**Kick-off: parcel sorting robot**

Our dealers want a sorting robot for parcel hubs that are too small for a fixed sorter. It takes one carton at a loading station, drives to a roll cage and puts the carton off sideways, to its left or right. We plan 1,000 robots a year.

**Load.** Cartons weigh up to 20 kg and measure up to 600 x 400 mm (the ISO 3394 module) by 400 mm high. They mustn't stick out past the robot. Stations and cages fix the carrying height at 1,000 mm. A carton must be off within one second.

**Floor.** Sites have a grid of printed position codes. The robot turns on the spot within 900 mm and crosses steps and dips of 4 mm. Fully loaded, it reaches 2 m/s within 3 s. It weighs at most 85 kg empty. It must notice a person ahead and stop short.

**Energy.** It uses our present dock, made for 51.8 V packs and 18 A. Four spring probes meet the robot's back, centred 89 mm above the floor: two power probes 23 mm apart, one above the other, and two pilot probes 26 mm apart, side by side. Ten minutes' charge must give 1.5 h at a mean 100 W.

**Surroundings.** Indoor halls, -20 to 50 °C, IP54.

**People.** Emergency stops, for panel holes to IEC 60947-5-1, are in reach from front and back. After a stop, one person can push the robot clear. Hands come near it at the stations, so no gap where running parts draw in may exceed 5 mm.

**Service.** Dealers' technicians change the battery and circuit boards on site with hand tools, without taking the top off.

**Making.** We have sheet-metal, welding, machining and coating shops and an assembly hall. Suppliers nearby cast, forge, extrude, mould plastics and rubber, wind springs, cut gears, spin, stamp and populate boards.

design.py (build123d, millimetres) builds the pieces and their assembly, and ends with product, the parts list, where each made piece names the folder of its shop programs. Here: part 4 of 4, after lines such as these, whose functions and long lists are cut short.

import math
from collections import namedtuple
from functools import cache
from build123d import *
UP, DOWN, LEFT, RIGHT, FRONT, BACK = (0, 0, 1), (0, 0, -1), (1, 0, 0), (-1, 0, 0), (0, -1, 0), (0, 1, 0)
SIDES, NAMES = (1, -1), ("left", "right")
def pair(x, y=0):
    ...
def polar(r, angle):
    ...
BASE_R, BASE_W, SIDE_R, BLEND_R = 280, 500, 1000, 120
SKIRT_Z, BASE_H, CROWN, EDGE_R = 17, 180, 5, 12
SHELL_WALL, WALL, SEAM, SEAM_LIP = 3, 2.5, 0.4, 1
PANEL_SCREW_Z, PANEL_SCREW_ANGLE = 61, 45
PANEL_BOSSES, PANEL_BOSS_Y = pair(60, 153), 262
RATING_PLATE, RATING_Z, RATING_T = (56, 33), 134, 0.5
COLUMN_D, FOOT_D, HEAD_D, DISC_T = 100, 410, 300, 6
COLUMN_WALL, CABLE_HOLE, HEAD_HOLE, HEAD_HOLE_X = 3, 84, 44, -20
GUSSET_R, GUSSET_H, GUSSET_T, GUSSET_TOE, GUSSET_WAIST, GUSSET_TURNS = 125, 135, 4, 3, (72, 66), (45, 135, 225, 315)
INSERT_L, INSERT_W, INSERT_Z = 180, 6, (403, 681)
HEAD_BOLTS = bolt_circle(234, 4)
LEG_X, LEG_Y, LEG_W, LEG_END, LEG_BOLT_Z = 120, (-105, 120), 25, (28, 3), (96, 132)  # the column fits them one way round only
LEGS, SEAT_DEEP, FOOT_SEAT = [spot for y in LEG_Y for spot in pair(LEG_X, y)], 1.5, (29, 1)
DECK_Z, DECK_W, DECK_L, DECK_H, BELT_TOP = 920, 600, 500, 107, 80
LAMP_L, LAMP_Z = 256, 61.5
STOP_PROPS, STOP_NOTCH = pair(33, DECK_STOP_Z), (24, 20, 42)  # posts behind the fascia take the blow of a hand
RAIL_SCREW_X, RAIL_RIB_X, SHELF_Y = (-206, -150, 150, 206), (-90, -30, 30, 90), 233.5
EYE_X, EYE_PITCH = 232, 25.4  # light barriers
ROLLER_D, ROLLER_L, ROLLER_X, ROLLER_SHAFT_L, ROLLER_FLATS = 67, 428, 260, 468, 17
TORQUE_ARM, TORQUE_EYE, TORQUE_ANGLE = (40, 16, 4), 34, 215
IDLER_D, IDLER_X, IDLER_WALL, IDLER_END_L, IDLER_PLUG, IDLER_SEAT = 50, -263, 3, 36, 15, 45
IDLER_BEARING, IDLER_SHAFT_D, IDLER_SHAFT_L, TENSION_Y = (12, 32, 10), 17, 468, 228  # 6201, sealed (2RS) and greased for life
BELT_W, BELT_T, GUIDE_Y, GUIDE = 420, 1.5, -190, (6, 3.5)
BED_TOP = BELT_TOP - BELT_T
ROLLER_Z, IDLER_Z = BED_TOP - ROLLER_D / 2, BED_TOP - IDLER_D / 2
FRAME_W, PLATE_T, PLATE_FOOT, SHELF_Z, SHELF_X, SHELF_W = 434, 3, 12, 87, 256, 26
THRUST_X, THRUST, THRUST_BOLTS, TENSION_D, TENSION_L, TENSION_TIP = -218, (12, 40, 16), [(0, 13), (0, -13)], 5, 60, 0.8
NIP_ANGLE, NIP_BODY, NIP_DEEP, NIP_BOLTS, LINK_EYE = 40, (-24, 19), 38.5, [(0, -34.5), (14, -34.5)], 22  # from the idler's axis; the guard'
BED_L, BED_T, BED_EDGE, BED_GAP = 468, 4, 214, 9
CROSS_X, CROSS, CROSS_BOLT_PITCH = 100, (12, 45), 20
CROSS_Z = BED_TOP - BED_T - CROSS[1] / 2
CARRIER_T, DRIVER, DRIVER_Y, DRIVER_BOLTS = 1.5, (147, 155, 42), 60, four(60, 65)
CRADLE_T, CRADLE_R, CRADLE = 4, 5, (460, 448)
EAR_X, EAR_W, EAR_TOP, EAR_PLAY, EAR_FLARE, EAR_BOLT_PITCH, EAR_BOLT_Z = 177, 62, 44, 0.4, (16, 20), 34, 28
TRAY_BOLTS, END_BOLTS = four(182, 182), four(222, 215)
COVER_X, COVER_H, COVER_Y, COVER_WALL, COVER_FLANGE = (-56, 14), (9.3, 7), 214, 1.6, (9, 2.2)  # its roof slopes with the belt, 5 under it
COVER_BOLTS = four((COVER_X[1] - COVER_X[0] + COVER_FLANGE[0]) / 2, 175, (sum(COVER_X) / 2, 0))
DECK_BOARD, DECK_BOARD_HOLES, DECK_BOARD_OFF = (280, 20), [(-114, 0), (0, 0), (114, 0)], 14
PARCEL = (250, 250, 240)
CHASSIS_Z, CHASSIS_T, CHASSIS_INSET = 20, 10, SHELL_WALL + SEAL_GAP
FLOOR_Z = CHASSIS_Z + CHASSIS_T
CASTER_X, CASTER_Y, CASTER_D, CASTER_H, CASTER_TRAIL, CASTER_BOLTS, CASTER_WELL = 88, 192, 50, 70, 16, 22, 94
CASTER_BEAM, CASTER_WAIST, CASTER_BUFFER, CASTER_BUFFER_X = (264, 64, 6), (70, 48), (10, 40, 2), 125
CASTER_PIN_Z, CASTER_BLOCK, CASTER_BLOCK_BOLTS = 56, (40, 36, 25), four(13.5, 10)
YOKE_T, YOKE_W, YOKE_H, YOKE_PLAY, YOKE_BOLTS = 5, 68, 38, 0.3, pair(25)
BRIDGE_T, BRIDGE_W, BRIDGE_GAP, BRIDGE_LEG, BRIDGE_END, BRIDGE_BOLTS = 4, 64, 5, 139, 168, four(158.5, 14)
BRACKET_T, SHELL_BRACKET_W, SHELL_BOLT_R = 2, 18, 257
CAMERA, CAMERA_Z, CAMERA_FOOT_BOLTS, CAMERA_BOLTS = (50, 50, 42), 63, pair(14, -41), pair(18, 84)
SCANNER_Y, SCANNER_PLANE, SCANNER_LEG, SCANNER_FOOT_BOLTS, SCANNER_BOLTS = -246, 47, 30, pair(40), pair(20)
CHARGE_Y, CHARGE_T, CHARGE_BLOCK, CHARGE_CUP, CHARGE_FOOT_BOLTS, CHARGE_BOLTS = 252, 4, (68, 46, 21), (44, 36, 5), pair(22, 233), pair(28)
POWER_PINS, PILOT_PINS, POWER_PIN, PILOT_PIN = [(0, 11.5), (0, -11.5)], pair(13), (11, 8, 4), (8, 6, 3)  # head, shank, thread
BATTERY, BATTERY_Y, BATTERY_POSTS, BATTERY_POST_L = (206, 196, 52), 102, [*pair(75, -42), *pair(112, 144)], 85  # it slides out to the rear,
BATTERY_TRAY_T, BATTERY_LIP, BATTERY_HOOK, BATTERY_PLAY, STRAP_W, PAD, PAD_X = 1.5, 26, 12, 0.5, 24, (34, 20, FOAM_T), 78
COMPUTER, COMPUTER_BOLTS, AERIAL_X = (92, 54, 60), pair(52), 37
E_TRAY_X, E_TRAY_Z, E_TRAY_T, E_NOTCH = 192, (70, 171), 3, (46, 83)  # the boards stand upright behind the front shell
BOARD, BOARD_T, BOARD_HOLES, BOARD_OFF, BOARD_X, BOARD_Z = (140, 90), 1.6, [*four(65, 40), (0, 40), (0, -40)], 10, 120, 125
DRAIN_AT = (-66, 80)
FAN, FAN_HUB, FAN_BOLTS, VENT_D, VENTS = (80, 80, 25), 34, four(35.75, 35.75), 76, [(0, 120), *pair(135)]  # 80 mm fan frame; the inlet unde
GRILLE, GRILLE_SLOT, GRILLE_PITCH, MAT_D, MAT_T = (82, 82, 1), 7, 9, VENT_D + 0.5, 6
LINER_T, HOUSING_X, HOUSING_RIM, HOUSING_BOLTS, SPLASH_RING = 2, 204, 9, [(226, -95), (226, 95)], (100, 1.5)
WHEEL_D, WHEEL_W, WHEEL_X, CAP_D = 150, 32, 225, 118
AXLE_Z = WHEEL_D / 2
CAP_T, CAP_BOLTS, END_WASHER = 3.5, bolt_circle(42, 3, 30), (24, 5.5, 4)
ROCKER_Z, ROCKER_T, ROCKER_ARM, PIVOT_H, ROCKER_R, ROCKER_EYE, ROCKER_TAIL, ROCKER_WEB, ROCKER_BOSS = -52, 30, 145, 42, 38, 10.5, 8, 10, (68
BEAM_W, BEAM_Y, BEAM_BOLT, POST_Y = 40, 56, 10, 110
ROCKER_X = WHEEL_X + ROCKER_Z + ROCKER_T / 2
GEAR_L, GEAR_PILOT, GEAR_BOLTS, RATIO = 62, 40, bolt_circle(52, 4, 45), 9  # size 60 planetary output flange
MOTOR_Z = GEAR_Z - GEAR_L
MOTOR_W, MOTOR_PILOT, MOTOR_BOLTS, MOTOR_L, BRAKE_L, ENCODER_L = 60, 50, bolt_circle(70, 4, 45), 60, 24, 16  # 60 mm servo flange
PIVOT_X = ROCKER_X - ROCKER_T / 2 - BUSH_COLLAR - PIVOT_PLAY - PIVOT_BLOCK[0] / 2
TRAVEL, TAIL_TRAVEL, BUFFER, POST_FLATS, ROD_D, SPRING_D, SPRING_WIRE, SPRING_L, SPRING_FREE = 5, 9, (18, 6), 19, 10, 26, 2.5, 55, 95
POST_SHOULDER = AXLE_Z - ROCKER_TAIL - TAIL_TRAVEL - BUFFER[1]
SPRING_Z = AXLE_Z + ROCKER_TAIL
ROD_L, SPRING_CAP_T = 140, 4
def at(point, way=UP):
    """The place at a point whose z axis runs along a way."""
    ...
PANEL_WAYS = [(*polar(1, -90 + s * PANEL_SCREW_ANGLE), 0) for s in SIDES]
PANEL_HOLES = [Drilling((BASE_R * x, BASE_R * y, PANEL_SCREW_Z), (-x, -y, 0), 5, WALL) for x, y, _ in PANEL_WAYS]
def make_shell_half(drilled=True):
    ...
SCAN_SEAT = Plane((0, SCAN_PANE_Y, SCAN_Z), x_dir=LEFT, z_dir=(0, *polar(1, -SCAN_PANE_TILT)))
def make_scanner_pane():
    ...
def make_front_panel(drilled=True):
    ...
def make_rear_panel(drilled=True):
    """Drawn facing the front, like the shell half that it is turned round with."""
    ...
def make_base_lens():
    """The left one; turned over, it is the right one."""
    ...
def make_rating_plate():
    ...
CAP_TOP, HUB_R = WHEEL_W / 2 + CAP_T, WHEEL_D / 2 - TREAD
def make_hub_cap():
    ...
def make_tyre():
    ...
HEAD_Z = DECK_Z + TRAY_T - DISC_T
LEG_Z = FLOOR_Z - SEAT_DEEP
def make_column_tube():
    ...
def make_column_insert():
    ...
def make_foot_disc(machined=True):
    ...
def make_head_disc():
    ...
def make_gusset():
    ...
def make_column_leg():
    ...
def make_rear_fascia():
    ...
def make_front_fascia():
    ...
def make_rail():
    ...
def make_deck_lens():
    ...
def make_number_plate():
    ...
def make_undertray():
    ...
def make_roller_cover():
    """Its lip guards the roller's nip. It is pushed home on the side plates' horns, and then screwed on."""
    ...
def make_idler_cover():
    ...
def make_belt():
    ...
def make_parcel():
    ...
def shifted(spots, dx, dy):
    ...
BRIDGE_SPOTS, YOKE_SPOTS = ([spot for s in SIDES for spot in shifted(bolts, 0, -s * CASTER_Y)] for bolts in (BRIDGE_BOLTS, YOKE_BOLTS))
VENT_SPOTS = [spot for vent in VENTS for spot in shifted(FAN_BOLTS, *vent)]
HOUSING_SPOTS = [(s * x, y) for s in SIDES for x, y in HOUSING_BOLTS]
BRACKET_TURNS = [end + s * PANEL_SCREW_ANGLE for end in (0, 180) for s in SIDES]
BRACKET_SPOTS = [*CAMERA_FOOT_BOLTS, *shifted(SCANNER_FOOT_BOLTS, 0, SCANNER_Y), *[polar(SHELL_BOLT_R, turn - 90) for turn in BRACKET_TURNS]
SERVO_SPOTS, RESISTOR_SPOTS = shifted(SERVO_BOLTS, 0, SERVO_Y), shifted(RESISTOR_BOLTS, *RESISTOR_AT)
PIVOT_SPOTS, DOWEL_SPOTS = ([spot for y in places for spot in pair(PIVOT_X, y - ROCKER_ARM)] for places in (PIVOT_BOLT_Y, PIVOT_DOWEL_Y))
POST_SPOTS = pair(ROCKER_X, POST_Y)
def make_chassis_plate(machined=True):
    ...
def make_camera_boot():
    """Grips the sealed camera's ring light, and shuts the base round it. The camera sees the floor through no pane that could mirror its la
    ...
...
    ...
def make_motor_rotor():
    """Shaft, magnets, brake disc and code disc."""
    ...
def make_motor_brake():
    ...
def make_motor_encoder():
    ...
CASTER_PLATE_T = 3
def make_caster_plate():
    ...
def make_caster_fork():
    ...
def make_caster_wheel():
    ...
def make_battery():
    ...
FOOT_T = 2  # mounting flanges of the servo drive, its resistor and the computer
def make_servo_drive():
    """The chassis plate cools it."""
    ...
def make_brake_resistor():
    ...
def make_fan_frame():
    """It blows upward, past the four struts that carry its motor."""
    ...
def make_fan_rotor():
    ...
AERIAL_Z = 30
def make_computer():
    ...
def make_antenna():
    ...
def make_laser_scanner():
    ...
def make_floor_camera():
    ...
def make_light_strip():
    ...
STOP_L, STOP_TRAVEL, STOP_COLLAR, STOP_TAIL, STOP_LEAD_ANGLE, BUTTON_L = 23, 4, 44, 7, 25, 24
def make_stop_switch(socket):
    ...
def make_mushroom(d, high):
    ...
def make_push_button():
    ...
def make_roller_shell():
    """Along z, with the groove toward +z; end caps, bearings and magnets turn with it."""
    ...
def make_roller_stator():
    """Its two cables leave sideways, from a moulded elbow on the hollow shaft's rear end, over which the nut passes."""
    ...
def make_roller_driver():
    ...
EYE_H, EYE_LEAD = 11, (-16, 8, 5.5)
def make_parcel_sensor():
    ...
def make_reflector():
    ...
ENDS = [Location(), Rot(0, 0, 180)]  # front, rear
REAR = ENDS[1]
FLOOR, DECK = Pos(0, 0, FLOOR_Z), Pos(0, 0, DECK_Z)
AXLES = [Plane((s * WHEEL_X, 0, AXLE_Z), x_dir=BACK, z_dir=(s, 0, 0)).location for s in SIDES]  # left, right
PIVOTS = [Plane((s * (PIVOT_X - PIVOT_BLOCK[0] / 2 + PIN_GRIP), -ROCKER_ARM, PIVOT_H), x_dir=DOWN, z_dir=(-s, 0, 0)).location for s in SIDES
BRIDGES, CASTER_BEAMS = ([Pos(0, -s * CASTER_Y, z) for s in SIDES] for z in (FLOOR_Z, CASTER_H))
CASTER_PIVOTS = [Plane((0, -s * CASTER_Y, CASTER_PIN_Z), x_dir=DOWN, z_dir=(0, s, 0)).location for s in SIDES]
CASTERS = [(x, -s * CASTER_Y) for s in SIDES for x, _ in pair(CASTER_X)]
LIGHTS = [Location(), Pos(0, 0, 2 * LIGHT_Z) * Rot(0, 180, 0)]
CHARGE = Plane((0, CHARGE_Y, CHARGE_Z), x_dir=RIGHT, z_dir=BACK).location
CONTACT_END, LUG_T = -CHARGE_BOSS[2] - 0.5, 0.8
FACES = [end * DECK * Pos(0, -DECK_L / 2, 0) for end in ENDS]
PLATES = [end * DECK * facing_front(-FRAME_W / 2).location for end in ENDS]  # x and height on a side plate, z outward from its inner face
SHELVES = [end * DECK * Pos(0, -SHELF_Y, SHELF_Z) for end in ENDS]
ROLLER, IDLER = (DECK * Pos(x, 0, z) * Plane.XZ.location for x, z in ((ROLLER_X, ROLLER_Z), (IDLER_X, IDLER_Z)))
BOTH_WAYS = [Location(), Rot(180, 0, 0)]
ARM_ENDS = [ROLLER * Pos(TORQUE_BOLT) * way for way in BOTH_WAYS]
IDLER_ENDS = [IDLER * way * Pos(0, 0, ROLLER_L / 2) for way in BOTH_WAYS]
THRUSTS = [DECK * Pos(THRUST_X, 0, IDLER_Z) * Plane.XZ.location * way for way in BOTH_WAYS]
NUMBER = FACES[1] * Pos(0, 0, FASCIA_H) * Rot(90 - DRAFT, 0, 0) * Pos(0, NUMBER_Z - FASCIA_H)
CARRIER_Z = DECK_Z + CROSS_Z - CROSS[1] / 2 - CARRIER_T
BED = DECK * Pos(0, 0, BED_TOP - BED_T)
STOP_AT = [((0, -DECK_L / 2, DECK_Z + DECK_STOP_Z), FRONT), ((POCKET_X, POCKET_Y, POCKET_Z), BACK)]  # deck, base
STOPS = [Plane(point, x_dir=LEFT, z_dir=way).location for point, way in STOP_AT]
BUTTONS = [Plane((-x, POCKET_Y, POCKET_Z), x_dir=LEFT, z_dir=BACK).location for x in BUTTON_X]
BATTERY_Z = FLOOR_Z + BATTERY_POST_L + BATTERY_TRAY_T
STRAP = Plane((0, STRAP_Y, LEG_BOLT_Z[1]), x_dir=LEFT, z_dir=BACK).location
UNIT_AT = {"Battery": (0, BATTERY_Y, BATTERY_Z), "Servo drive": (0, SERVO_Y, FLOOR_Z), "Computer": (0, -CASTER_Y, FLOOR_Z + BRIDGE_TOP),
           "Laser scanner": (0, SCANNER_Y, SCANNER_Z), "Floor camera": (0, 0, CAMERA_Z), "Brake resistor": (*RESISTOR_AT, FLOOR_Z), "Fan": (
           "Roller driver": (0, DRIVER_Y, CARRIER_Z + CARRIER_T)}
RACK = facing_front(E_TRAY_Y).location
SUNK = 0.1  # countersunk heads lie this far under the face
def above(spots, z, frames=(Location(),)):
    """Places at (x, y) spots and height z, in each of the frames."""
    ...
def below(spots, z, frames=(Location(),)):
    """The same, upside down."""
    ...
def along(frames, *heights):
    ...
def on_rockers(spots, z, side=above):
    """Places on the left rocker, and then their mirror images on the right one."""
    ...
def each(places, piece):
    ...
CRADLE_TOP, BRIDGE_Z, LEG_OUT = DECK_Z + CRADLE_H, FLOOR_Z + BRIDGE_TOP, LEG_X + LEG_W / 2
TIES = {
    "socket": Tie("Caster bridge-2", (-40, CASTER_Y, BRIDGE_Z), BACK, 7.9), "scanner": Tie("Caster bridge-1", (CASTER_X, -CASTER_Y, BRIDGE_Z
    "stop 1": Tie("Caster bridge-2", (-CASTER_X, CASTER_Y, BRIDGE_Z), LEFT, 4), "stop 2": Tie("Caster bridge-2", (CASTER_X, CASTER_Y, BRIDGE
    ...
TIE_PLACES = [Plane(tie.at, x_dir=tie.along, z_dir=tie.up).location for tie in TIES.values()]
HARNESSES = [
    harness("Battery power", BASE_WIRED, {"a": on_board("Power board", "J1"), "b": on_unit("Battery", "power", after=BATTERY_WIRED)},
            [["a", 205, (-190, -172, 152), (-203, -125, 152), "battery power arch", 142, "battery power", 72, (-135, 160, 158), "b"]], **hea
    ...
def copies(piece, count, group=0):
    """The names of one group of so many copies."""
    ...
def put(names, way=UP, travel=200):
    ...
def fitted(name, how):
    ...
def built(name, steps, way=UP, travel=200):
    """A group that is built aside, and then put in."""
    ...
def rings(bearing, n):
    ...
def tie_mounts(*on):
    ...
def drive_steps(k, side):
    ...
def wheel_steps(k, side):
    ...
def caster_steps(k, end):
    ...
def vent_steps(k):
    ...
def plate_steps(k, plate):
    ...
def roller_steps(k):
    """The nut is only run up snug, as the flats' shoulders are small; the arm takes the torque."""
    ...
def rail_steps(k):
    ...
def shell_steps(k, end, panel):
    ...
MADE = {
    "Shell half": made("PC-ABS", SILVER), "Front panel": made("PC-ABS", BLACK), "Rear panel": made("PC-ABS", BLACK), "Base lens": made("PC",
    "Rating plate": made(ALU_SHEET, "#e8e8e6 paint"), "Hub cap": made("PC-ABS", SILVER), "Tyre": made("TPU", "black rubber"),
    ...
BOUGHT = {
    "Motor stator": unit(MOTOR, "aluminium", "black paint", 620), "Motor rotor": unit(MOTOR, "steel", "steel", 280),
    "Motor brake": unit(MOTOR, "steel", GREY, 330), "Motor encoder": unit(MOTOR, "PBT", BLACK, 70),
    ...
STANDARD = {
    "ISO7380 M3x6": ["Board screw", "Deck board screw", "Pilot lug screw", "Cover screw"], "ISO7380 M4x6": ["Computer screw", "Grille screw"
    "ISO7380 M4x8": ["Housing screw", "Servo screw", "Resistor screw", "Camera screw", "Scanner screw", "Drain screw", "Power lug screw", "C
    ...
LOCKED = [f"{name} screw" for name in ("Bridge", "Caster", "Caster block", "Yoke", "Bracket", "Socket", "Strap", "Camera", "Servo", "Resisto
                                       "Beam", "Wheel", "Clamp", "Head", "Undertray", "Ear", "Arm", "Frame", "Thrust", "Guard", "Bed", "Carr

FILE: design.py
PATCHED = [f"{name} screw" for name in ("Scanner", "Panel", "Housing", "Fascia", "Hub cap", "Block", "Power lug", "Pilot lug", "Sensor", "Drain", "Cover", "Fan", "Grille")]
IN_SIGHT = ("Panel screw", "Fascia screw", "Hub cap screw", "Head screw", "Foot screw", "Undertray screw")
CASTER_BEAM_NAMES = ("front caster beam", "rear caster beam")
CASTER_NAMES = [f"{end} {side} caster" for end in ("front", "rear") for side in NAMES]
ROCKERS = ("Rocker-1", "Right rocker-1")
SWING = round(math.degrees(math.atan2(TAIL_TRAVEL, ROCKER_ARM + POST_Y + BUFFER[0] / 2)), 2)
ROCK = round(math.degrees(math.atan2(BRIDGE_GAP - CASTER_BUFFER[2], CASTER_BUFFER_X + CASTER_BUFFER[0] / 2)), 2)
OFF_DECK = (DECK_W + PARCEL[0]) / 2
BELT_RUN = 250
BELT_TURN = round(math.degrees(BELT_RUN / (ROLLER_D / 2 + BELT_T)))

if __name__ == "__main__":
    assembly = Compound(children=[
        Pos(0, 0, CHASSIS_Z) * make_chassis_plate(),  # Chassis plate-1
        Pos(*DRAIN_AT, CHASSIS_Z) * make_drain_strap(),  # Drain strap-1
        *each(below([DRAIN_AT], CHASSIS_Z - 2), make_button_screw(4, 8)),  # Drain screw
        Pos(0, 0, CHASSIS_Z) * make_camera_boot(),  # Camera boot-1
        *each(above(VENTS, CHASSIS_Z - GRILLE[2]) + above(VENTS[:1], FLOOR_Z + FAN[2]), make_vent_grille()),  # Vent grille
        *each(above(VENTS, CHASSIS_Z), make_filter_mat()),  # Filter mat
        *each(below(VENT_SPOTS, CHASSIS_Z - GRILLE[2]), make_button_screw(4, 6)),  # Grille screw
        Pos(UNIT_AT["Fan"]) * make_fan_frame(),  # Fan frame-1
        Pos(UNIT_AT["Fan"]) * make_fan_rotor(),  # Fan rotor-1
        *each(above(FAN_BOLTS, FAN[2] + GRILLE[2], [Pos(UNIT_AT["Fan"])]), make_button_screw(4, 30)),  # Fan screw
        *each(ENDS, make_skirt_seal()),  # Skirt seal

        *each(above(DOWEL_SPOTS, CHASSIS_Z + 0.5) + on_rockers(BEAM_DOWELS, -DOWEL_L / 2), make_dowel()),  # Dowel
        *each(above(pair(PIVOT_X, -ROCKER_ARM), FLOOR_Z), make_pivot_block()),  # Pivot block
        *each(below(PIVOT_SPOTS, CHASSIS_Z), make_button_screw(8, 25)),  # Pivot screw
        *each(PIVOTS, make_pivot_pin()),  # Pivot pin
        *each(along(along(PIVOTS, PIN_GRIP) + along(CASTER_PIVOTS, YOKE_GRIP / 2), CLIP_PLAY + 0.05), make_open_ring(18.5, CLIP_GROOVE[0], 1.1, 7.6)),  # Pin clip
        *each(above(POST_SPOTS, CHASSIS_Z + ROD_L), make_spring_rod()),  # Spring rod
        *each(above(POST_SPOTS, FLOOR_Z), make_post_foot()),  # Post foot
        *each(above(POST_SPOTS, POST_SHOULDER) + above(POST_SPOTS, SPRING_Z + TAIL_TRAVEL), make_buffer()),  # Buffer
        *each(above(POST_SPOTS, SPRING_Z), make_wheel_spring()),  # Wheel spring
        *each(above(POST_SPOTS, SPRING_Z + SPRING_L), make_spring_cap()),  # Spring cap
        *each(above(POST_SPOTS, SPRING_Z + SPRING_L + SPRING_CAP_T), make_lock_nut()),  # Spring nut

        AXLES[0] * Pos(0, 0, ROCKER_Z) * make_rocker(),  # Rocker-1
        AXLES[1] * Pos(0, 0, ROCKER_Z) * make_right_rocker(),  # Right rocker-1
        Pos(0, BEAM_Y, AXLE_Z) * make_axle_beam(),  # Axle beam-1
        *each(on_rockers(BEAM_BOLTS, ROCKER_T - COUNTERBORE[1]), make_cap_screw(8, 40)),  # Beam screw
        *each(on_rockers([EYE], ROCKER_T) + on_rockers([EYE], 0, below) + along([pivot * way for way in BOTH_WAYS for pivot in CASTER_PIVOTS], CASTER_BLOCK[1] / 2), make_pivot_bush()),  # Pivot bush
        *each(AXLES, make_gearbox_housing()),  # Gearbox housing
        *each(AXLES, make_gearbox_output()),  # Gearbox output
        *each(AXLES, make_gearbox_input()),  # Gearbox input
        *each([axle * at(CLAMP_AT, BACK) for axle in AXLES], make_cap_screw(4, 12)),  # Clamp screw
        *each(AXLES, make_motor_stator()),  # Motor stator
        *each(AXLES, make_motor_rotor()),  # Motor rotor
        *each(AXLES, make_motor_brake()),  # Motor brake
        *each(AXLES, make_motor_encoder()),  # Motor encoder
        *each(below(MOTOR_BOLTS, MOTOR_Z - MOTOR_FLANGE, AXLES), make_cap_screw(5, 16)),  # Motor screw
        *each(above(GEAR_BOLTS, ROCKER_Z + BOSS_TOP - SUNK, AXLES), make_sunk_screw(5, 25)),  # Gearbox screw
        *each(AXLES, make_wheel_hub()),  # Wheel hub
        *each(AXLES, make_tyre()),  # Tyre
        *each(along(AXLES, HUB_FLOOR), make_wheel_washer()),  # Wheel washer
        *each(along(AXLES, HUB_FLOOR + END_WASHER[2]), make_cap_screw(5, 14)),  # Wheel screw
        *each(AXLES, make_hub_cap()),  # Hub cap
        *each(above(CAP_BOLTS, CAP_TOP - SUNK, AXLES), make_sunk_screw(4, 10)),  # Hub cap screw
        *each(ENDS, make_wheel_housing()),  # Wheel housing
        *each(above(HOUSING_SPOTS, FLOOR_Z + HOUSING_EAR_T), make_button_screw(4, 8)),  # Housing screw
        *each(ENDS, make_arch_seal()),  # Arch seal
        *each(along(AXLES, HOUSING_X + LINER_T - WHEEL_X), make_splash_ring()),  # Splash ring

        *each(BRIDGES, make_caster_bridge()),  # Caster bridge
        *each(above(BRIDGE_SPOTS, FLOOR_Z + BRIDGE_T), make_button_screw(6, 12)),  # Bridge screw
        *each(BRIDGES, make_caster_yoke()),  # Caster yoke
        *each(above(YOKE_SPOTS, FLOOR_Z + YOKE_T), make_button_screw(6, 12)),  # Yoke screw
        *each(along(CASTER_PIVOTS, -YOKE_GRIP / 2), make_caster_pin()),  # Caster pin
        *each(CASTER_BEAMS, make_caster_beam()),  # Caster beam
        *each(CASTER_BEAMS, make_caster_block()),  # Caster block
        *each(above(CASTER_BLOCK_BOLTS, CASTER_BEAM[2], CASTER_BEAMS), make_button_screw(6, 16)),  # Caster block screw
        *each(above(pair(CASTER_BUFFER_X), CASTER_BEAM[2], CASTER_BEAMS), make_caster_buffer()),  # Caster buffer
        *each(below(CASTER_SPOTS, -CASTER_PLATE_T, CASTER_BEAMS), make_button_screw(6, 10)),  # Caster screw
        *each(above(CASTERS, 0), make_caster_plate()),  # Caster plate
        *each(above(CASTERS, 0), make_caster_fork()),  # Caster fork
        *each([at((x, y + CASTER_TRAIL, CASTER_D / 2), LEFT) for x, y in CASTERS], make_caster_wheel()),  # Caster wheel
        *each(above(CASTERS, CASTER_H), make_caster_cup()),  # Caster cup

        FLOOR * make_camera_bracket(),  # Camera bracket-1
        FLOOR * Pos(0, SCANNER_Y) * make_scanner_bracket(),  # Scanner bracket-1
        FLOOR * make_charge_bracket(),  # Charge bracket-1
        *each([Rot(0, 0, turn) * Pos(0, -SHELL_BOLT_R, FLOOR_Z) for turn in BRACKET_TURNS], make_shell_bracket()),  # Shell bracket
        *each([Rot(0, 0, turn) * at((0, BRACKET_T - SHELL_BRACKET_R, PANEL_SCREW_Z), BACK) for turn in BRACKET_TURNS], make_clinch_nut(4)),  # Bracket nut
        *each(above(BRACKET_SPOTS, FLOOR_Z + BRACKET_T), make_button_screw(5, 10)),  # Bracket screw
        *each(above(CHARGE_FOOT_BOLTS, FLOOR_Z + CHARGE_T), make_button_screw(5, 10)),  # Socket screw
        Pos(UNIT_AT["Floor camera"]) * make_floor_camera(),  # Floor camera-1
        *each([at((x, CAMERA_WALL, z), FRONT) for x, z in CAMERA_BOLTS], make_button_screw(4, 8)),  # Camera screw
        Pos(UNIT_AT["Laser scanner"]) * make_laser_scanner(),  # Laser scanner-1
        *each(below(shifted(SCANNER_BOLTS, 0, SCANNER_Y), SCANNER_Z - BRACKET_T), make_button_screw(4, 8)),  # Scanner screw
        CHARGE * make_charge_block(),  # Charge block-1
        CHARGE * Pos(0, 0, CHARGE_BLOCK[2]) * make_charge_seal(),  # Charge seal-1
        *each(below(CHARGE_BOLTS, -CHARGE_T, [CHARGE]), make_button_screw(4, 12)),  # Block screw
        *each(below(POWER_PINS, CONTACT_END, [CHARGE]), make_power_contact()),  # Power contact
        *each(below(PILOT_PINS, CONTACT_END, [CHARGE]), make_pilot_contact()),  # Pilot contact
        *each(below(POWER_PINS, CONTACT_END - LUG_T, [CHARGE]), make_button_screw(4, 8)),  # Power lug screw
        *each(below(PILOT_PINS, CONTACT_END - LUG_T, [CHARGE]), make_button_screw(3, 6)),  # Pilot lug screw
        *each(above(BATTERY_POSTS, FLOOR_Z), make_hex_spacer(5, BATTERY_POST_L)),  # Battery post
        Pos(0, 0, BATTERY_Z - BATTERY_TRAY_T) * make_battery_tray(),  # Battery tray-1
        *each(above(BATTERY_POSTS, BATTERY_Z), make_button_screw(5, 10)),  # Post screw
        Pos(UNIT_AT["Battery"]) * make_battery(),  # Battery-1
        *each(below(pair(PAD_X), STRAP_H - BRACKET_T, [STRAP]), make_battery_pad()),  # Battery pad
        STRAP * make_battery_strap(),  # Battery strap-1
        *each(above(pair(LEG_X), BRACKET_T, [STRAP]), make_button_screw(5, 10)),  # Strap screw
        Pos(UNIT_AT["Brake resistor"]) * make_brake_resistor(),  # Brake resistor-1
        *each(above(RESISTOR_SPOTS, FLOOR_Z + FOOT_T), make_button_screw(4, 8)),  # Resistor screw
        Pos(UNIT_AT["Servo drive"]) * make_servo_drive(),  # Servo drive-1
        *each(above(SERVO_SPOTS, FLOOR_Z + FOOT_T), make_button_screw(4, 8)),  # Servo screw
        Pos(UNIT_AT["Computer"]) * make_computer(),  # Computer-1
        *each(above(COMPUTER_BOLTS, BRIDGE_TOP + FOOT_T, BRIDGES[:1]), make_button_screw(4, 6)),  # Computer screw
        *each(above(pair(AERIAL_X, -COMPUTER[1] / 2 - 17), AERIAL_Z, [Pos(UNIT_AT["Computer"])]), make_antenna()),  # Antenna
        RACK * make_electronics_tray(),  # Electronics tray-1
        *each(above(E_TRAY_BOLTS, E_TRAY_T, [RACK]), make_button_screw(5, 10)),  # Tray screw
        *each(above(BOARD_SPOTS, 0, [RACK]), make_standoff(3, BOARD_OFF)),  # Board standoff
        RACK * Pos(-BOARD_X, BOARD_Z, BOARD_OFF) * make_power_board(),  # Power board-1
        RACK * Pos(BOARD_X, BOARD_Z, BOARD_OFF) * make_control_board(),  # Control board-1
        *each(above(BOARD_SPOTS, BOARD_OFF + BOARD_T, [RACK]), make_button_screw(3, 6)),  # Board screw

        *each(ENDS, make_shell_half()),  # Shell half
        *each(ENDS, make_seam_seal()),  # Seam seal
        ENDS[0] * make_front_panel(),  # Front panel-1
        SCAN_SEAT.location * make_scanner_pane(),  # Scanner pane-1
        REAR * make_rear_panel(),  # Rear panel-1
        *each([end * at((x, 2 - PANEL_BOSS_Y, z), BACK) for end in ENDS for x, z in PANEL_BOSSES], make_tapping_screw(2.9, 9.5)),  # Boss screw
        *each([end * at(hole.at, way) for end in ENDS for hole, way in zip(PANEL_HOLES, PANEL_WAYS)], make_button_screw(4, 12)),  # Panel screw
        *each(LIGHTS, make_base_lens()),  # Base lens
        *each(LIGHTS, make_light_strip()),  # Light strip
        Pos(0, 0, RATING_Z) * make_rating_plate(),  # Rating plate-1
        STOPS[1] * make_stop_switch(socket=True),  # Base stop switch-1
        STOPS[1] * make_mushroom(40, 26),  # Base stop button-1
        BUTTONS[0] * make_push_button(),  # Power button-1
        BUTTONS[1] * make_push_button(),  # Push button-1
        *each(below([(0, 0)], -WALL, BUTTONS), make_nut(19, 22, 3)),  # Button nut

        *each([Pos(x, y, LEG_Z) * ENDS[y > 0] for x, y in LEGS], make_column_leg()),  # Column leg
        *each(below(LEGS, CHASSIS_Z), make_button_screw(8, 25)),  # Leg screw
        Pos(0, 0, BASE_H - DISC_T) * make_foot_disc(),  # Foot disc-1
        *each(above(LEGS, BASE_H - SUNK), make_sunk_screw(6, 20)),  # Foot screw
        Pos(0, 0, BASE_H - DISC_T + 0.5) * make_shell_seal(),  # Shell seal-1
        Pos(0, 0, BASE_H) * make_column_tube(),  # Column tube-1
        Pos(0, 0, HEAD_Z) * make_head_disc(),  # Head disc-1
        *each([Rot(0, 0, turn) * Pos(COLUMN_D / 2, 0, z) * Rot(tilt, 0, 0) for z, tilt in ((BASE_H, 90), (HEAD_Z, -90)) for turn in GUSSET_TURNS], make_gusset()),  # Gusset
        *each([end * Plane((0, COLUMN_WALL - COLUMN_D / 2, z), x_dir=UP, z_dir=FRONT).location for end in ENDS for z in INSERT_Z], make_column_insert()),  # Column insert
        Pos(0, 0, BASE_H - DISC_T) * make_cable_entry(),  # Cable entry-1
        Pos(HEAD_HOLE_X, 0, HEAD_Z) * make_grommet(),  # Grommet-1

        DECK * make_cradle(),  # Cradle-1
        *each(above(HEAD_BOLTS, CRADLE_TOP), make_clinch_nut(6)),  # Head nut
        *each(below(HEAD_BOLTS, HEAD_Z), make_cap_screw(6, 14)),  # Head screw
        Pos(0, 0, CRADLE_TOP) * make_cable_cover(),  # Cable cover-1
        *each(above(COVER_BOLTS, CRADLE_TOP + COVER_FLANGE[1]), make_button_screw(3, 6)),  # Cover screw
        DECK * make_undertray(),  # Undertray-1
        DECK * make_roller_cover(),  # Roller cover-1
        DECK * make_idler_cover(),  # Idler cover-1
        *each(above(TRAY_BOLTS + END_BOLTS, CRADLE_TOP), make_clinch_nut(4)),  # Undertray nut
        *each(below(TRAY_BOLTS + END_BOLTS, DECK_Z), make_button_screw(4, 8)),  # Undertray screw
        DECK * Pos(0, -FRAME_W / 2, 0) * make_front_plate(),  # Front plate-1
        DECK * Pos(0, FRAME_W / 2, 0) * make_rear_plate(),  # Rear plate-1
        *each(below(EAR_BOLTS, 0, PLATES), make_clinch_nut(5)),  # Ear nut
        *each(above(EAR_BOLTS, PLATE_T + EAR_PLAY + CRADLE_T, PLATES), make_button_screw(5, 10)),  # Ear screw
        *each(above(pair(CROSS_X), CROSS_Z, [DECK]), make_cross_member()),  # Cross member
        *each(above(CROSS_BOLTS, PLATE_T, PLATES), make_button_screw(6, 12)),  # Frame screw
        BED * make_slider_bed(),  # Slider bed-1
        BED * make_bed_strip(),  # Bed strip-1

        *each(above([hole.at[:2] for hole in BED_HOLES + STRIP_HOLES], BED_T - SUNK, [BED]), make_sunk_screw(4, 10)),  # Bed screw
        Pos(0, DRIVER_Y, CARRIER_Z) * make_driver_carrier(),  # Driver carrier-1
        *each(below(shifted(CARRIER_SPOTS, 0, DRIVER_Y), CARRIER_Z), make_button_screw(4, 8)),  # Carrier screw
        Pos(UNIT_AT["Roller driver"]) * make_roller_driver(),  # Roller driver-1
        *each(below(shifted(DRIVER_BOLTS, 0, DRIVER_Y), CARRIER_Z), make_button_screw(4, 8)),  # Driver screw
        ROLLER * make_roller_stator(),  # Roller stator-1
        ROLLER * make_roller_shell(),  # Roller shell-1
        *each(along([ROLLER], PLATE_Y, -PLATE_Y - TORQUE_ARM[2]), make_torque_arm()),  # Torque arm
        *each(below([(0, 0)], FRAME_W / 2, ARM_ENDS), make_clinch_nut(5)),  # Arm nut
        *each(along(ARM_ENDS, PLATE_Y + TORQUE_ARM[2]), make_button_screw(5, 10)),  # Arm screw
        *each(along([ROLLER * way for way in BOTH_WAYS], PLATE_Y + TORQUE_ARM[2]), make_nut(20, 30, 10)),  # Roller nut
        IDLER * make_idler_shaft(),  # Idler shaft-1
        IDLER * Pos(0, 0, -IDLER_TUBE_L / 2) * make_idler_tube(),  # Idler tube-1
        *each(IDLER_ENDS, make_idler_end()),  # Idler end
        *each(along(IDLER_ENDS, -IDLER_BEARING[2]), make_inner_ring(*IDLER_BEARING)),  # Idler bearing inner ring
        *each(along(IDLER_ENDS, -IDLER_BEARING[2]), make_outer_ring(*IDLER_BEARING)),  # Idler bearing outer ring
        *each(IDLER_ENDS, make_idler_spacer()),  # Idler spacer
        *each(along(THRUSTS, PLATE_Y), make_thrust_block()),  # Thrust block
        *each(below(THRUST_BOLTS, FRAME_W / 2, THRUSTS), make_button_screw(6, 12)),  # Thrust screw
        *each([DECK * at((TENSION_X, -s * TENSION_Y, IDLER_Z), RIGHT) for s in SIDES], make_tension_screw()),  # Tension screw
        *each([DECK * Plane((IDLER_X + JOURNAL_D / 2, -s * TENSION_Y, IDLER_Z), x_dir=UP, z_dir=LEFT).location for s in SIDES], make_nut(5, 8, 4.7)),  # Tension nut
        DECK * Pos(IDLER_X, 0, IDLER_Z) * make_nip_guard(),  # Nip guard-1
        *each(along([IDLER], PLATE_Y, -PLATE_Y - BRACKET_T), make_guard_link()),  # Guard link
        *each(above(NIP_BOLTS, PLATE_Y + BRACKET_T, [IDLER]) + below(NIP_BOLTS, -PLATE_Y - BRACKET_T, [IDLER]), make_button_screw(4, 12)),  # Guard screw
        DECK * make_belt(),  # Belt-1
        *each(above([(EYE_X, 0)], 0, SHELVES), make_parcel_sensor()),  # Parcel sensor
        *each(above([(-EYE_X, 0)], 0, SHELVES), make_reflector()),  # Reflector
        *each(below([(x, 0) for x in EYE_BOLT_X], -PLATE_T, SHELVES), make_clinch_nut(3)),  # Sensor nut
        *each(above([(x, 0) for x in EYE_BOLT_X], EYE_H, SHELVES), make_cap_screw(3, 16)),  # Sensor screw
        *each(above(shifted(DECK_BOARD_HOLES, 0, LAMP_Z), 0, PLATES), make_standoff(3, DECK_BOARD_OFF)),  # Deck standoff
        *each(above([(0, LAMP_Z)], DECK_BOARD_OFF, PLATES), make_deck_board()),  # Deck board
        *each(above(shifted(DECK_BOARD_HOLES, 0, LAMP_Z), DECK_BOARD_OFF + BOARD_T, PLATES), make_button_screw(3, 6)),  # Deck board screw
        *each(FACES, make_rail()),  # Rail
        NUMBER * make_number_plate(),  # Number plate-1
        *each(below([(x, 0) for x in RAIL_SCREW_X], -PLATE_T, SHELVES), make_tapping_screw(3.5, 13)),  # Rail screw
        *each(along(FACES, LAMP_Z), make_deck_lens()),  # Deck lens
        FACES[0] * make_front_fascia(),  # Front fascia-1
        FACES[1] * make_rear_fascia(),  # Rear fascia-1
        *each(above(FASCIA_BOLTS, 0, PLATES), make_standoff(4, 28)),  # Fascia standoff
        *each(above(STOP_PROPS, 0, PLATES[:1]), make_standoff(4, 30)),  # Stop standoff
        *each(above(FASCIA_BOLTS, (DECK_L - FRAME_W) / 2 - WALL, PLATES), make_button_screw(4, 8)),  # Fascia screw
        STOPS[0] * make_stop_switch(socket=False),  # Deck stop switch-1
        STOPS[0] * make_mushroom(30, 19),  # Deck stop button-1
        *each(below([(0, 0)], -WALL, STOPS), make_nut(22, 26, 4)),  # Stop nut
        *each(TIE_PLACES, make_tie_mount()),  # Tie mount
        Pos(0, 0, DECK_Z + BELT_TOP) * make_parcel(),  # Parcel-1
    ])

    bodies = {"chassis": [], "swing axle": ["Axle beam-1", *ROCKERS, *copies("Beam screw", 4), *copies("Dowel", 4, 1), *copies("Pivot bush", 4), *copies("Motor screw", 8), *copies("Gearbox screw", 8),
                                            *[copy for piece in ("Gearbox housing", "Motor stator", "Motor brake", "Motor encoder", "Splash ring") for copy in copies(piece, 2)]]}
    joints = [{"name": "suspension", "type": "hinge", "on": "chassis", "moves": "swing axle", "at": (ROCKER_X, -ROCKER_ARM, PIVOT_H), "axis": LEFT, "range": [-SWING, SWING]}]  # the wheels follow dips and sills of 5
    stops = []
    joins = [  # nuts and standoffs in sheet are self-clinching; their grooves and flush heads are not drawn
        *[[dowel, "Chassis plate-1", "press"] for dowel in copies("Dowel", 4)], *[[dowel, "Axle beam-1", "press"] for dowel in copies("Dowel", 4, 1)],
        *[[nut, bracket, "press"] for nut, bracket in zip(copies("Bracket nut", 4), copies("Shell bracket", 4))],
        *[[pin, "Charge block-1", "press"] for pin in copies("Power contact", 2) + copies("Pilot contact", 2)],
        *[[standoff, "Electronics tray-1", "press"] for standoff in copies("Board standoff", len(BOARD_SPOTS))],
        *[[nut, "Cradle-1", "press"] for nut in copies("Head nut", 4) + copies("Undertray nut", 8)],
        *[[piece, "Foot disc-1", "weld"] for piece in ["Column tube-1", *copies("Gusset", 4)]],
        *[[piece, "Head disc-1", "weld"] for piece in ["Column tube-1", *copies("Gusset", 4, 1)]],
        *[[gusset, "Column tube-1", "weld"] for gusset in copies("Gusset", 8)],
        *[[insert, "Column tube-1", "glue"] for insert in copies("Column insert", 4)],
        *[[f"Tie mount-{k + 1}", tie.on, "glue"] for k, tie in enumerate(TIES.values())],
        *[[standoff, "Front plate-1", "press"] for standoff in copies("Stop standoff", 2)],
        *[[piece, "Chassis plate-1", "glue"] for piece in ["Camera boot-1", *copies("Skirt seal", 2)]],
        *[[mat, grille, "glue"] for mat, grille in zip(copies("Filter mat", len(VENTS)), copies("Vent grille", len(VENTS)))],
        *[[pad, "Battery strap-1", "glue"] for pad in copies("Battery pad", 2)],
        ["Shell seal-1", "Foot disc-1", "glue"], ["Charge seal-1", "Rear panel-1", "glue"], ["Scanner pane-1", "Front panel-1", "glue"],
        ["Rating plate-1", "Rear panel-1", "glue"], ["Number plate-1", "Rail-2", "glue"],
        ["Front panel-1", "Shell half-1", "glue"], ["Rear panel-1", "Shell half-2", "glue"], ["Cradle-1", "Head disc-1", "glue"], ["Cable cover-1", "Cradle-1", "glue"],  # bedded in elastic sealant
        *[[housing, "Chassis plate-1", "glue"] for housing in copies("Wheel housing", 2)],  # likewise
    ]
    for k, (side, s, plate) in enumerate(zip(NAMES, SIDES, ("Front plate-1", "Rear plate-1"))):
        n = k + 1
        bodies[f"{side} wheel"] = [*[f"{piece}-{n}" for piece in ("Wheel hub", "Tyre", "Gearbox output", "Wheel washer", "Wheel screw", "Hub cap")], *copies("Hub cap screw", 3, k)]
        bodies[f"{side} rotor"] = [f"Motor rotor-{n}", f"Gearbox input-{n}", f"Clamp screw-{n}"]
        joints += [
            {"name": f"{side} wheel", "type": "hinge", "on": "swing axle", "moves": f"{side} wheel", "at": (s * WHEEL_X, 0, AXLE_Z), "axis": LEFT},
            {"name": f"{side} rotor", "type": "hinge", "on": "swing axle", "moves": f"{side} rotor", "at": (s * (WHEEL_X + MOTOR_Z), 0, AXLE_Z), "axis": LEFT},
        ]
        stops += [{"joint": "suspension", "at": way * SWING, "between": [ROCKERS[k], f"Buffer-{n + 1 + way}"]} for way in SIDES]
        joins += [
            *[[f"Pivot bush-{m}", ROCKERS[k], "press"] for m in (n, n + 2)],
            [f"Splash ring-{n}", ROCKERS[k], "glue"], [f"Arch seal-{n}", f"Wheel housing-{n}", "glue"], [f"Seam seal-{n}", f"Shell half-{n}", "glue"],
            [f"Buffer-{n}", f"Post foot-{n}", "glue"], [f"Buffer-{n + 2}", f"Spring cap-{n}", "glue"], [f"Tyre-{n}", f"Wheel hub-{n}", "overmould"], [f"Gearbox input-{n}", f"Motor rotor-{n}", "clamp"],
            *[[nut, plate, "press"] for nut in [f"Arm nut-{n}"] + copies("Ear nut", 4, k) + copies("Sensor nut", 4, k) + copies("Fascia standoff", 4, k) + copies("Deck standoff", 3, k)],
            [f"Idler end-{n}", "Idler tube-1", "press"], [f"Idler bearing outer ring-{n}", f"Idler end-{n}", "press"],
            [f"Base lens-{n}", "Front panel-1", "glue"], [f"Light strip-{n}", f"Base lens-{n}", "glue"], [f"Deck lens-{n}", f"Rail-{n}", "glue"],
        ]
    for k, (name, s) in enumerate(zip(CASTER_BEAM_NAMES, SIDES)):
        n, bushes, bonded = k + 1, [f"Pivot bush-{k + 5}", f"Pivot bush-{k + 7}"], copies("Caster buffer", 2, k) + copies("Caster cup", 2, k)
        bodies[name] = [f"Caster beam-{n}", f"Caster block-{n}", *bushes, *bonded, *copies("Caster block screw", 4, k), *copies("Caster plate", 2, k), *copies("Caster screw", 8, k)]
        joints.append({"name": name, "type": "hinge", "on": "chassis", "moves": name, "at": (0, -s * CASTER_Y, CASTER_PIN_Z), "axis": FRONT, "range": [-ROCK, ROCK]})
        stops += [{"joint": name, "at": way * ROCK, "between": [buffer, f"Caster bridge-{n}"]} for way, buffer in zip(SIDES, bonded)]
        joins += [*[[bush, f"Caster block-{n}", "press"] for bush in bushes], *[[piece, f"Caster beam-{n}", "glue"] for piece in bonded]]
    for k, (name, (x, y)) in enumerate(zip(CASTER_NAMES, CASTERS)):
        bodies[f"{name} fork"], bodies[f"{name} wheel"] = [f"Caster fork-{k + 1}"], [f"Caster wheel-{k + 1}"]
        joints += [
            {"name": f"{name} swivel", "type": "hinge", "on": CASTER_BEAM_NAMES[k // 2], "moves": f"{name} fork", "at": (x, y, CASTER_H - 11), "axis": UP},
            {"name": f"{name} wheel", "type": "hinge", "on": f"{name} fork", "moves": f"{name} wheel", "at": (x, y + CASTER_TRAIL, CASTER_D / 2), "axis": LEFT},
        ]
    for name, (point, way) in zip(("Deck stop", "Base stop"), STOP_AT):
        parts = [f"{name} button-1", f"{name} switch-1"]
        bodies[name.lower()] = parts[:1]
        joints.append({"name": name.lower(), "type": "slide", "on": "chassis", "moves": name.lower(), "at": point, "axis": way, "range": [-STOP_TRAVEL, 0], "holds_by": parts})
        stops += [{"joint": name.lower(), "at": end, "between": parts} for end in (-STOP_TRAVEL, 0)]
    bodies["belt roller"] = ["Roller shell-1"]
    bodies["idler"] = ["Idler tube-1", *copies("Idler end", 2), *copies("Idler bearing outer ring", 2)]
    bodies["parcel"] = ["Parcel-1"]
    bodies["fan"] = ["Fan rotor-1"]
    joints += [
        {"name": "fan", "type": "hinge", "on": "chassis", "moves": "fan", "at": UNIT_AT["Fan"], "axis": UP},
        {"name": "belt roller", "type": "hinge", "on": "chassis", "moves": "belt roller", "at": (ROLLER_X, 0, DECK_Z + ROLLER_Z), "axis": BACK},
        {"name": "idler", "type": "hinge", "on": "chassis", "moves": "idler", "at": (IDLER_X, 0, DECK_Z + IDLER_Z), "axis": BACK},  # its take-up is drawn as set and locked
        {"name": "parcel", "type": "slide", "on": "chassis", "moves": "parcel", "at": (0, 0, DECK_Z + BELT_TOP), "axis": LEFT, "range": [-OFF_DECK, OFF_DECK], "loose": True},
    ]

    # The column is welded and powder coated before its inserts, grommet and seal go on
    column = [put("Column tube-1"), *[put([f"Gusset-{k + 1}", f"Gusset-{k + 5}"], (*polar(1, turn), 0), 30) for k, turn in enumerate(GUSSET_TURNS)], put("Foot disc-1", DOWN, 30), put("Head disc-1", UP, 30),
              put(copies("Column insert", 2), FRONT, 20), put(copies("Column insert", 2, 1), BACK, 20), put("Grommet-1", UP, 20), fitted("Shell seal-1", "wound"),
              *built("cradle", [put("Cradle-1"), put(copies("Head nut", 4) + copies("Undertray nut", 8), UP, 70), put("Undertray-1", DOWN, 50), put(copies("Undertray screw", 4), DOWN, 20)]),
              *[{"put": [name], "path": [(0, 0, -40), (2 * x, 2 * y, 0)]} for name, (x, y) in zip(copies("Head screw", 4), HEAD_BOLTS)],
              put("Cable entry-1", DOWN, 30), put("Cable cover-1", UP, 70), put(copies("Cover screw", 4), UP, 70)]
    socket = [put("Charge block-1"), put(copies("Power contact", 2) + copies("Pilot contact", 2), BACK, 40), put("Charge bracket-1", FRONT, 40), put(copies("Block screw", 2), FRONT, 40),
              put(copies("Power lug screw", 2) + copies("Pilot lug screw", 2), FRONT, 40)]
    idler = [put("Idler tube-1"), put("Idler end-1", FRONT, 30), put("Idler end-2", BACK, 30), put(rings("Idler bearing", 2), BACK, 30), put("Idler shaft-1", FRONT, 500),
             put(rings("Idler bearing", 1), FRONT, 50), put("Idler spacer-1", FRONT, 40), put("Idler spacer-2", BACK, 40)]
    conveyor = [
        *plate_steps(1, "Rear plate-1"), put(copies("Cross member", 2), FRONT, 30), put(copies("Frame screw", 4, 1), BACK, 50),
        *built("roller driver", [put("Driver carrier-1"), put("Roller driver-1", UP, 20), put(copies("Driver screw", 4), DOWN, 20)], DOWN, 80), put(copies("Carrier screw", 4), DOWN, 40),
        put(["Slider bed-1", "Bed strip-1"], UP, 30), put(copies("Bed screw", 8), UP, 30), put(["Roller stator-1", "Roller shell-1"], FRONT, 500), *roller_steps(1),
        *built("idler", idler, FRONT, 500), fitted("Belt-1", "threaded"),  # it is endless, and is slipped on slack from the open front
        *built("front plate", [*plate_steps(0, "Front plate-1"), put(copies("Stop standoff", 2), BACK, 40)], FRONT, 60),
        put(copies("Frame screw", 4), FRONT, 50), *roller_steps(0), put("Guard link-1", FRONT, 40), put("Guard link-2", BACK, 40),
        put("Tension nut-1", FRONT, 30), put("Tension nut-2", BACK, 30), put(copies("Tension screw", 2), RIGHT, 80),
        put("Nip guard-1", DOWN, 40), put(copies("Guard screw", 2), FRONT, 50), put(copies("Guard screw", 2, 1), BACK, 50),
        *rail_steps(0), *rail_steps(1),
    ]
    front_panel = [put("Front panel-1"), put(["Scanner pane-1", *copies("Base lens", 2)], BACK), put(copies("Light strip", 2), BACK)]
    rear_panel = [put("Rear panel-1"), put("Rating plate-1", BACK, 20), put(["Base stop switch-1", "Base stop button-1"], BACK, 100), put(["Power button-1", "Push button-1"], BACK, 100),
                  put(["Stop nut-2", *copies("Button nut", 2), "Charge seal-1"], FRONT, 100)]
    order = [
        put("Chassis plate-1"), put("Drain strap-1", DOWN, 20), put("Drain screw-1", DOWN, 30), put(copies("Dowel", 4), UP, 30), put(copies("Pivot block", 2), UP, 30), put(copies("Pivot screw", 4), DOWN, 40),
        put(copies("Column leg", 4), UP, 30), put(copies("Leg screw", 4), DOWN, 40),
        put(copies("Spring rod", 2), UP, 30), put(copies("Post foot", 2)), put(copies("Buffer", 2)), put("Skirt seal-1", FRONT), put("Skirt seal-2", BACK),
        put("Brake resistor-1"), put(copies("Resistor screw", 2)), *tie_mounts("Chassis plate-1"),
        put(["Fan frame-1", "Fan rotor-1"]), put("Vent grille-4"), put(copies("Fan screw", 4)), *[step for k in range(len(VENTS)) for step in vent_steps(k)],
        *caster_steps(0, "front"), *caster_steps(1, "rear"),
        *built("camera", [put("Camera bracket-1"), put("Floor camera-1", BACK, 20), put(copies("Camera screw", 2), FRONT, 40)]),
        *built("scanner", [put("Scanner bracket-1"), put("Laser scanner-1", UP, 20), put(copies("Scanner screw", 2), DOWN, 40)]),
        *[step for k, turn in enumerate(BRACKET_TURNS) for step in built(f"shell bracket {k + 1}", [put(f"Shell bracket-{k + 1}"), put(f"Bracket nut-{k + 1}", (*polar(1, turn + 90), 0), 40)])],
        put(copies("Bracket screw", len(BRACKET_SPOTS))), put("Camera boot-1", DOWN, 70),
        *built("swing axle", [put("Axle beam-1"), *drive_steps(0, "left"), *drive_steps(1, "right")]), *wheel_steps(0, "left"), *wheel_steps(1, "right"),
        put("Servo drive-1"), put(copies("Servo screw", 4)),
        *built("electronics tray", [put("Electronics tray-1"), put(copies("Board standoff", len(BOARD_SPOTS)), BACK, 20)]), put(copies("Tray screw", 4), FRONT),
        put(["Power board-1", "Control board-1"], FRONT), put(copies("Board screw", len(BOARD_SPOTS)), FRONT),
        put(copies("Caster bridge", 2)), put(copies("Bridge screw", 8)),
        *built("computer", [put("Computer-1"), put(copies("Antenna", 2), FRONT, 20)]), put(copies("Computer screw", 2)),
        *tie_mounts("Computer-1", *copies("Caster bridge", 2), *copies("Column leg", 4), *copies("Wheel housing", 2), "Servo drive-1"),
        *built("charging socket", socket, BACK, 80), put(copies("Socket screw", 2)),
        put(copies("Battery post", 4)), put("Battery tray-1"), put(copies("Post screw", 4)),
        *built("column", column), *[{"put": [name], "path": [(0, 0, 40), (2 * x, 2 * y, 0)]} for name, (x, y) in zip(copies("Foot screw", 4), LEGS)],
        *built("conveyor", conveyor), put(copies("Ear screw", 4), FRONT, 50), put(copies("Ear screw", 4, 1), BACK, 50),
        put("Roller cover-1", LEFT, 100), put("Idler cover-1", DOWN, 50), put(copies("Undertray screw", 4, 1), DOWN, 20),
        *built("front fascia", [put("Front fascia-1"), put(["Deck stop switch-1", "Deck stop button-1"], FRONT, 40), put("Stop nut-1", BACK, 50)], FRONT, 80),
        put(copies("Fascia screw", 4), FRONT, 30), put("Rear fascia-1", BACK, 80), put(copies("Fascia screw", 4, 1), BACK, 30),
        put("Battery-1", BACK, 300), *built("battery strap", [put("Battery strap-1"), put(copies("Battery pad", 2), FRONT, 100)], BACK), put(copies("Strap screw", 2), BACK),
        *shell_steps(0, "front", front_panel), *shell_steps(1, "rear", rear_panel), put("Parcel-1"),
    ]

    product = {
        "name": "Warehouse parcel sorting robot with cross belt",
        "yearly": 1000,
        "pieces": {**{name: {"folder": name.lower().replace(" ", "_"), **words} for name, words in MADE.items()}, **BOUGHT,
                   **{name: {"bought": size + " with thread lock" * (name in LOCKED) + " with nylon patch" * (name in PATCHED), "finish": "stainless steel" if name in IN_SIGHT else "zinc steel"}
                      for size, names in STANDARD.items() for name in names}},
        "bodies": bodies,
        "joins": joins,
        "joints": joints,
        "stops": stops,
        "couples": [*[{"follows": f"{side} rotor", "drive": f"{side} wheel", "ratio": RATIO, "between": [f"Gearbox input-{k + 1}", f"Gearbox output-{k + 1}"], "unit": True} for k, side in enumerate(NAMES)],
                    {"follows": "idler", "drive": "belt roller", "between": ["Idler tube-1", "Roller shell-1"], "belt": "Belt-1"}],
        "bends": [[cup, "Chassis plate-1"] for cup in copies("Caster cup", 4)],
        # The lock nuts above the springs set the wheels' load; they are drawn as set
        "springs": [{"copy": f"Wheel spring-{k + 1}", "from": ["swing axle", (*spot, SPRING_Z)], "to": ["chassis", (*spot, SPRING_Z + SPRING_L)]} for k, spot in enumerate(POST_SPOTS)],
        "rolls": {"along": FRONT, "wheels": [*[[f"{side} wheel", f"Tyre-{k + 1}"] for k, side in enumerate(NAMES)], *[[f"{name} wheel", f"Caster wheel-{k + 1}"] for k, name in enumerate(CASTER_NAMES)]]},
        "drives": [*[{"joint": f"{side} wheel", "by": [f"Motor stator-{k + 1}", f"Motor rotor-{k + 1}"], "rated": 5.5, "peak": 16, "speed": 2000, "brake": True} for k, side in enumerate(NAMES)],
                   {"joint": "belt roller", "by": ["Roller stator-1", "Roller shell-1"], "rated": 4.8, "peak": 15, "speed": 4800, "brake": False}],
        "tools": [{"on": "Slider bed-1", "at": (0, 0, DECK_Z + BED_TOP), "payload_kg": 20}],
        "carries": [{"on": ["Slider bed-1"], "newtons": 200}],
        "harnesses": HARNESSES,
        "order": order,
        "show": [{"light": True, "seconds": 0.3}, {"move": {"roll": 900}, "seconds": 2}, {"move": {"roll": 850, **{f"{name} swivel": 180 for name in CASTER_NAMES}}, "seconds": 0.6}, {"move": {"roll": 400}, "seconds": 1.2},
                 {"move": {"belt roller": BELT_TURN, "parcel": BELT_RUN}, "seconds": 1.8}],
        # It is 1027 high without the parcel. The watts are an estimated mean, and the hours are those of a ten-minute charge.
        "spec": {"size": [DECK_W, 2 * BASE_R, None], "grams": 75000, "volts": 51.8, "watts": 100, "run_hours": 1.5, "ip": 54, "celsius": [-20, 50], "use": "indoor warehouse vehicle"},
    }
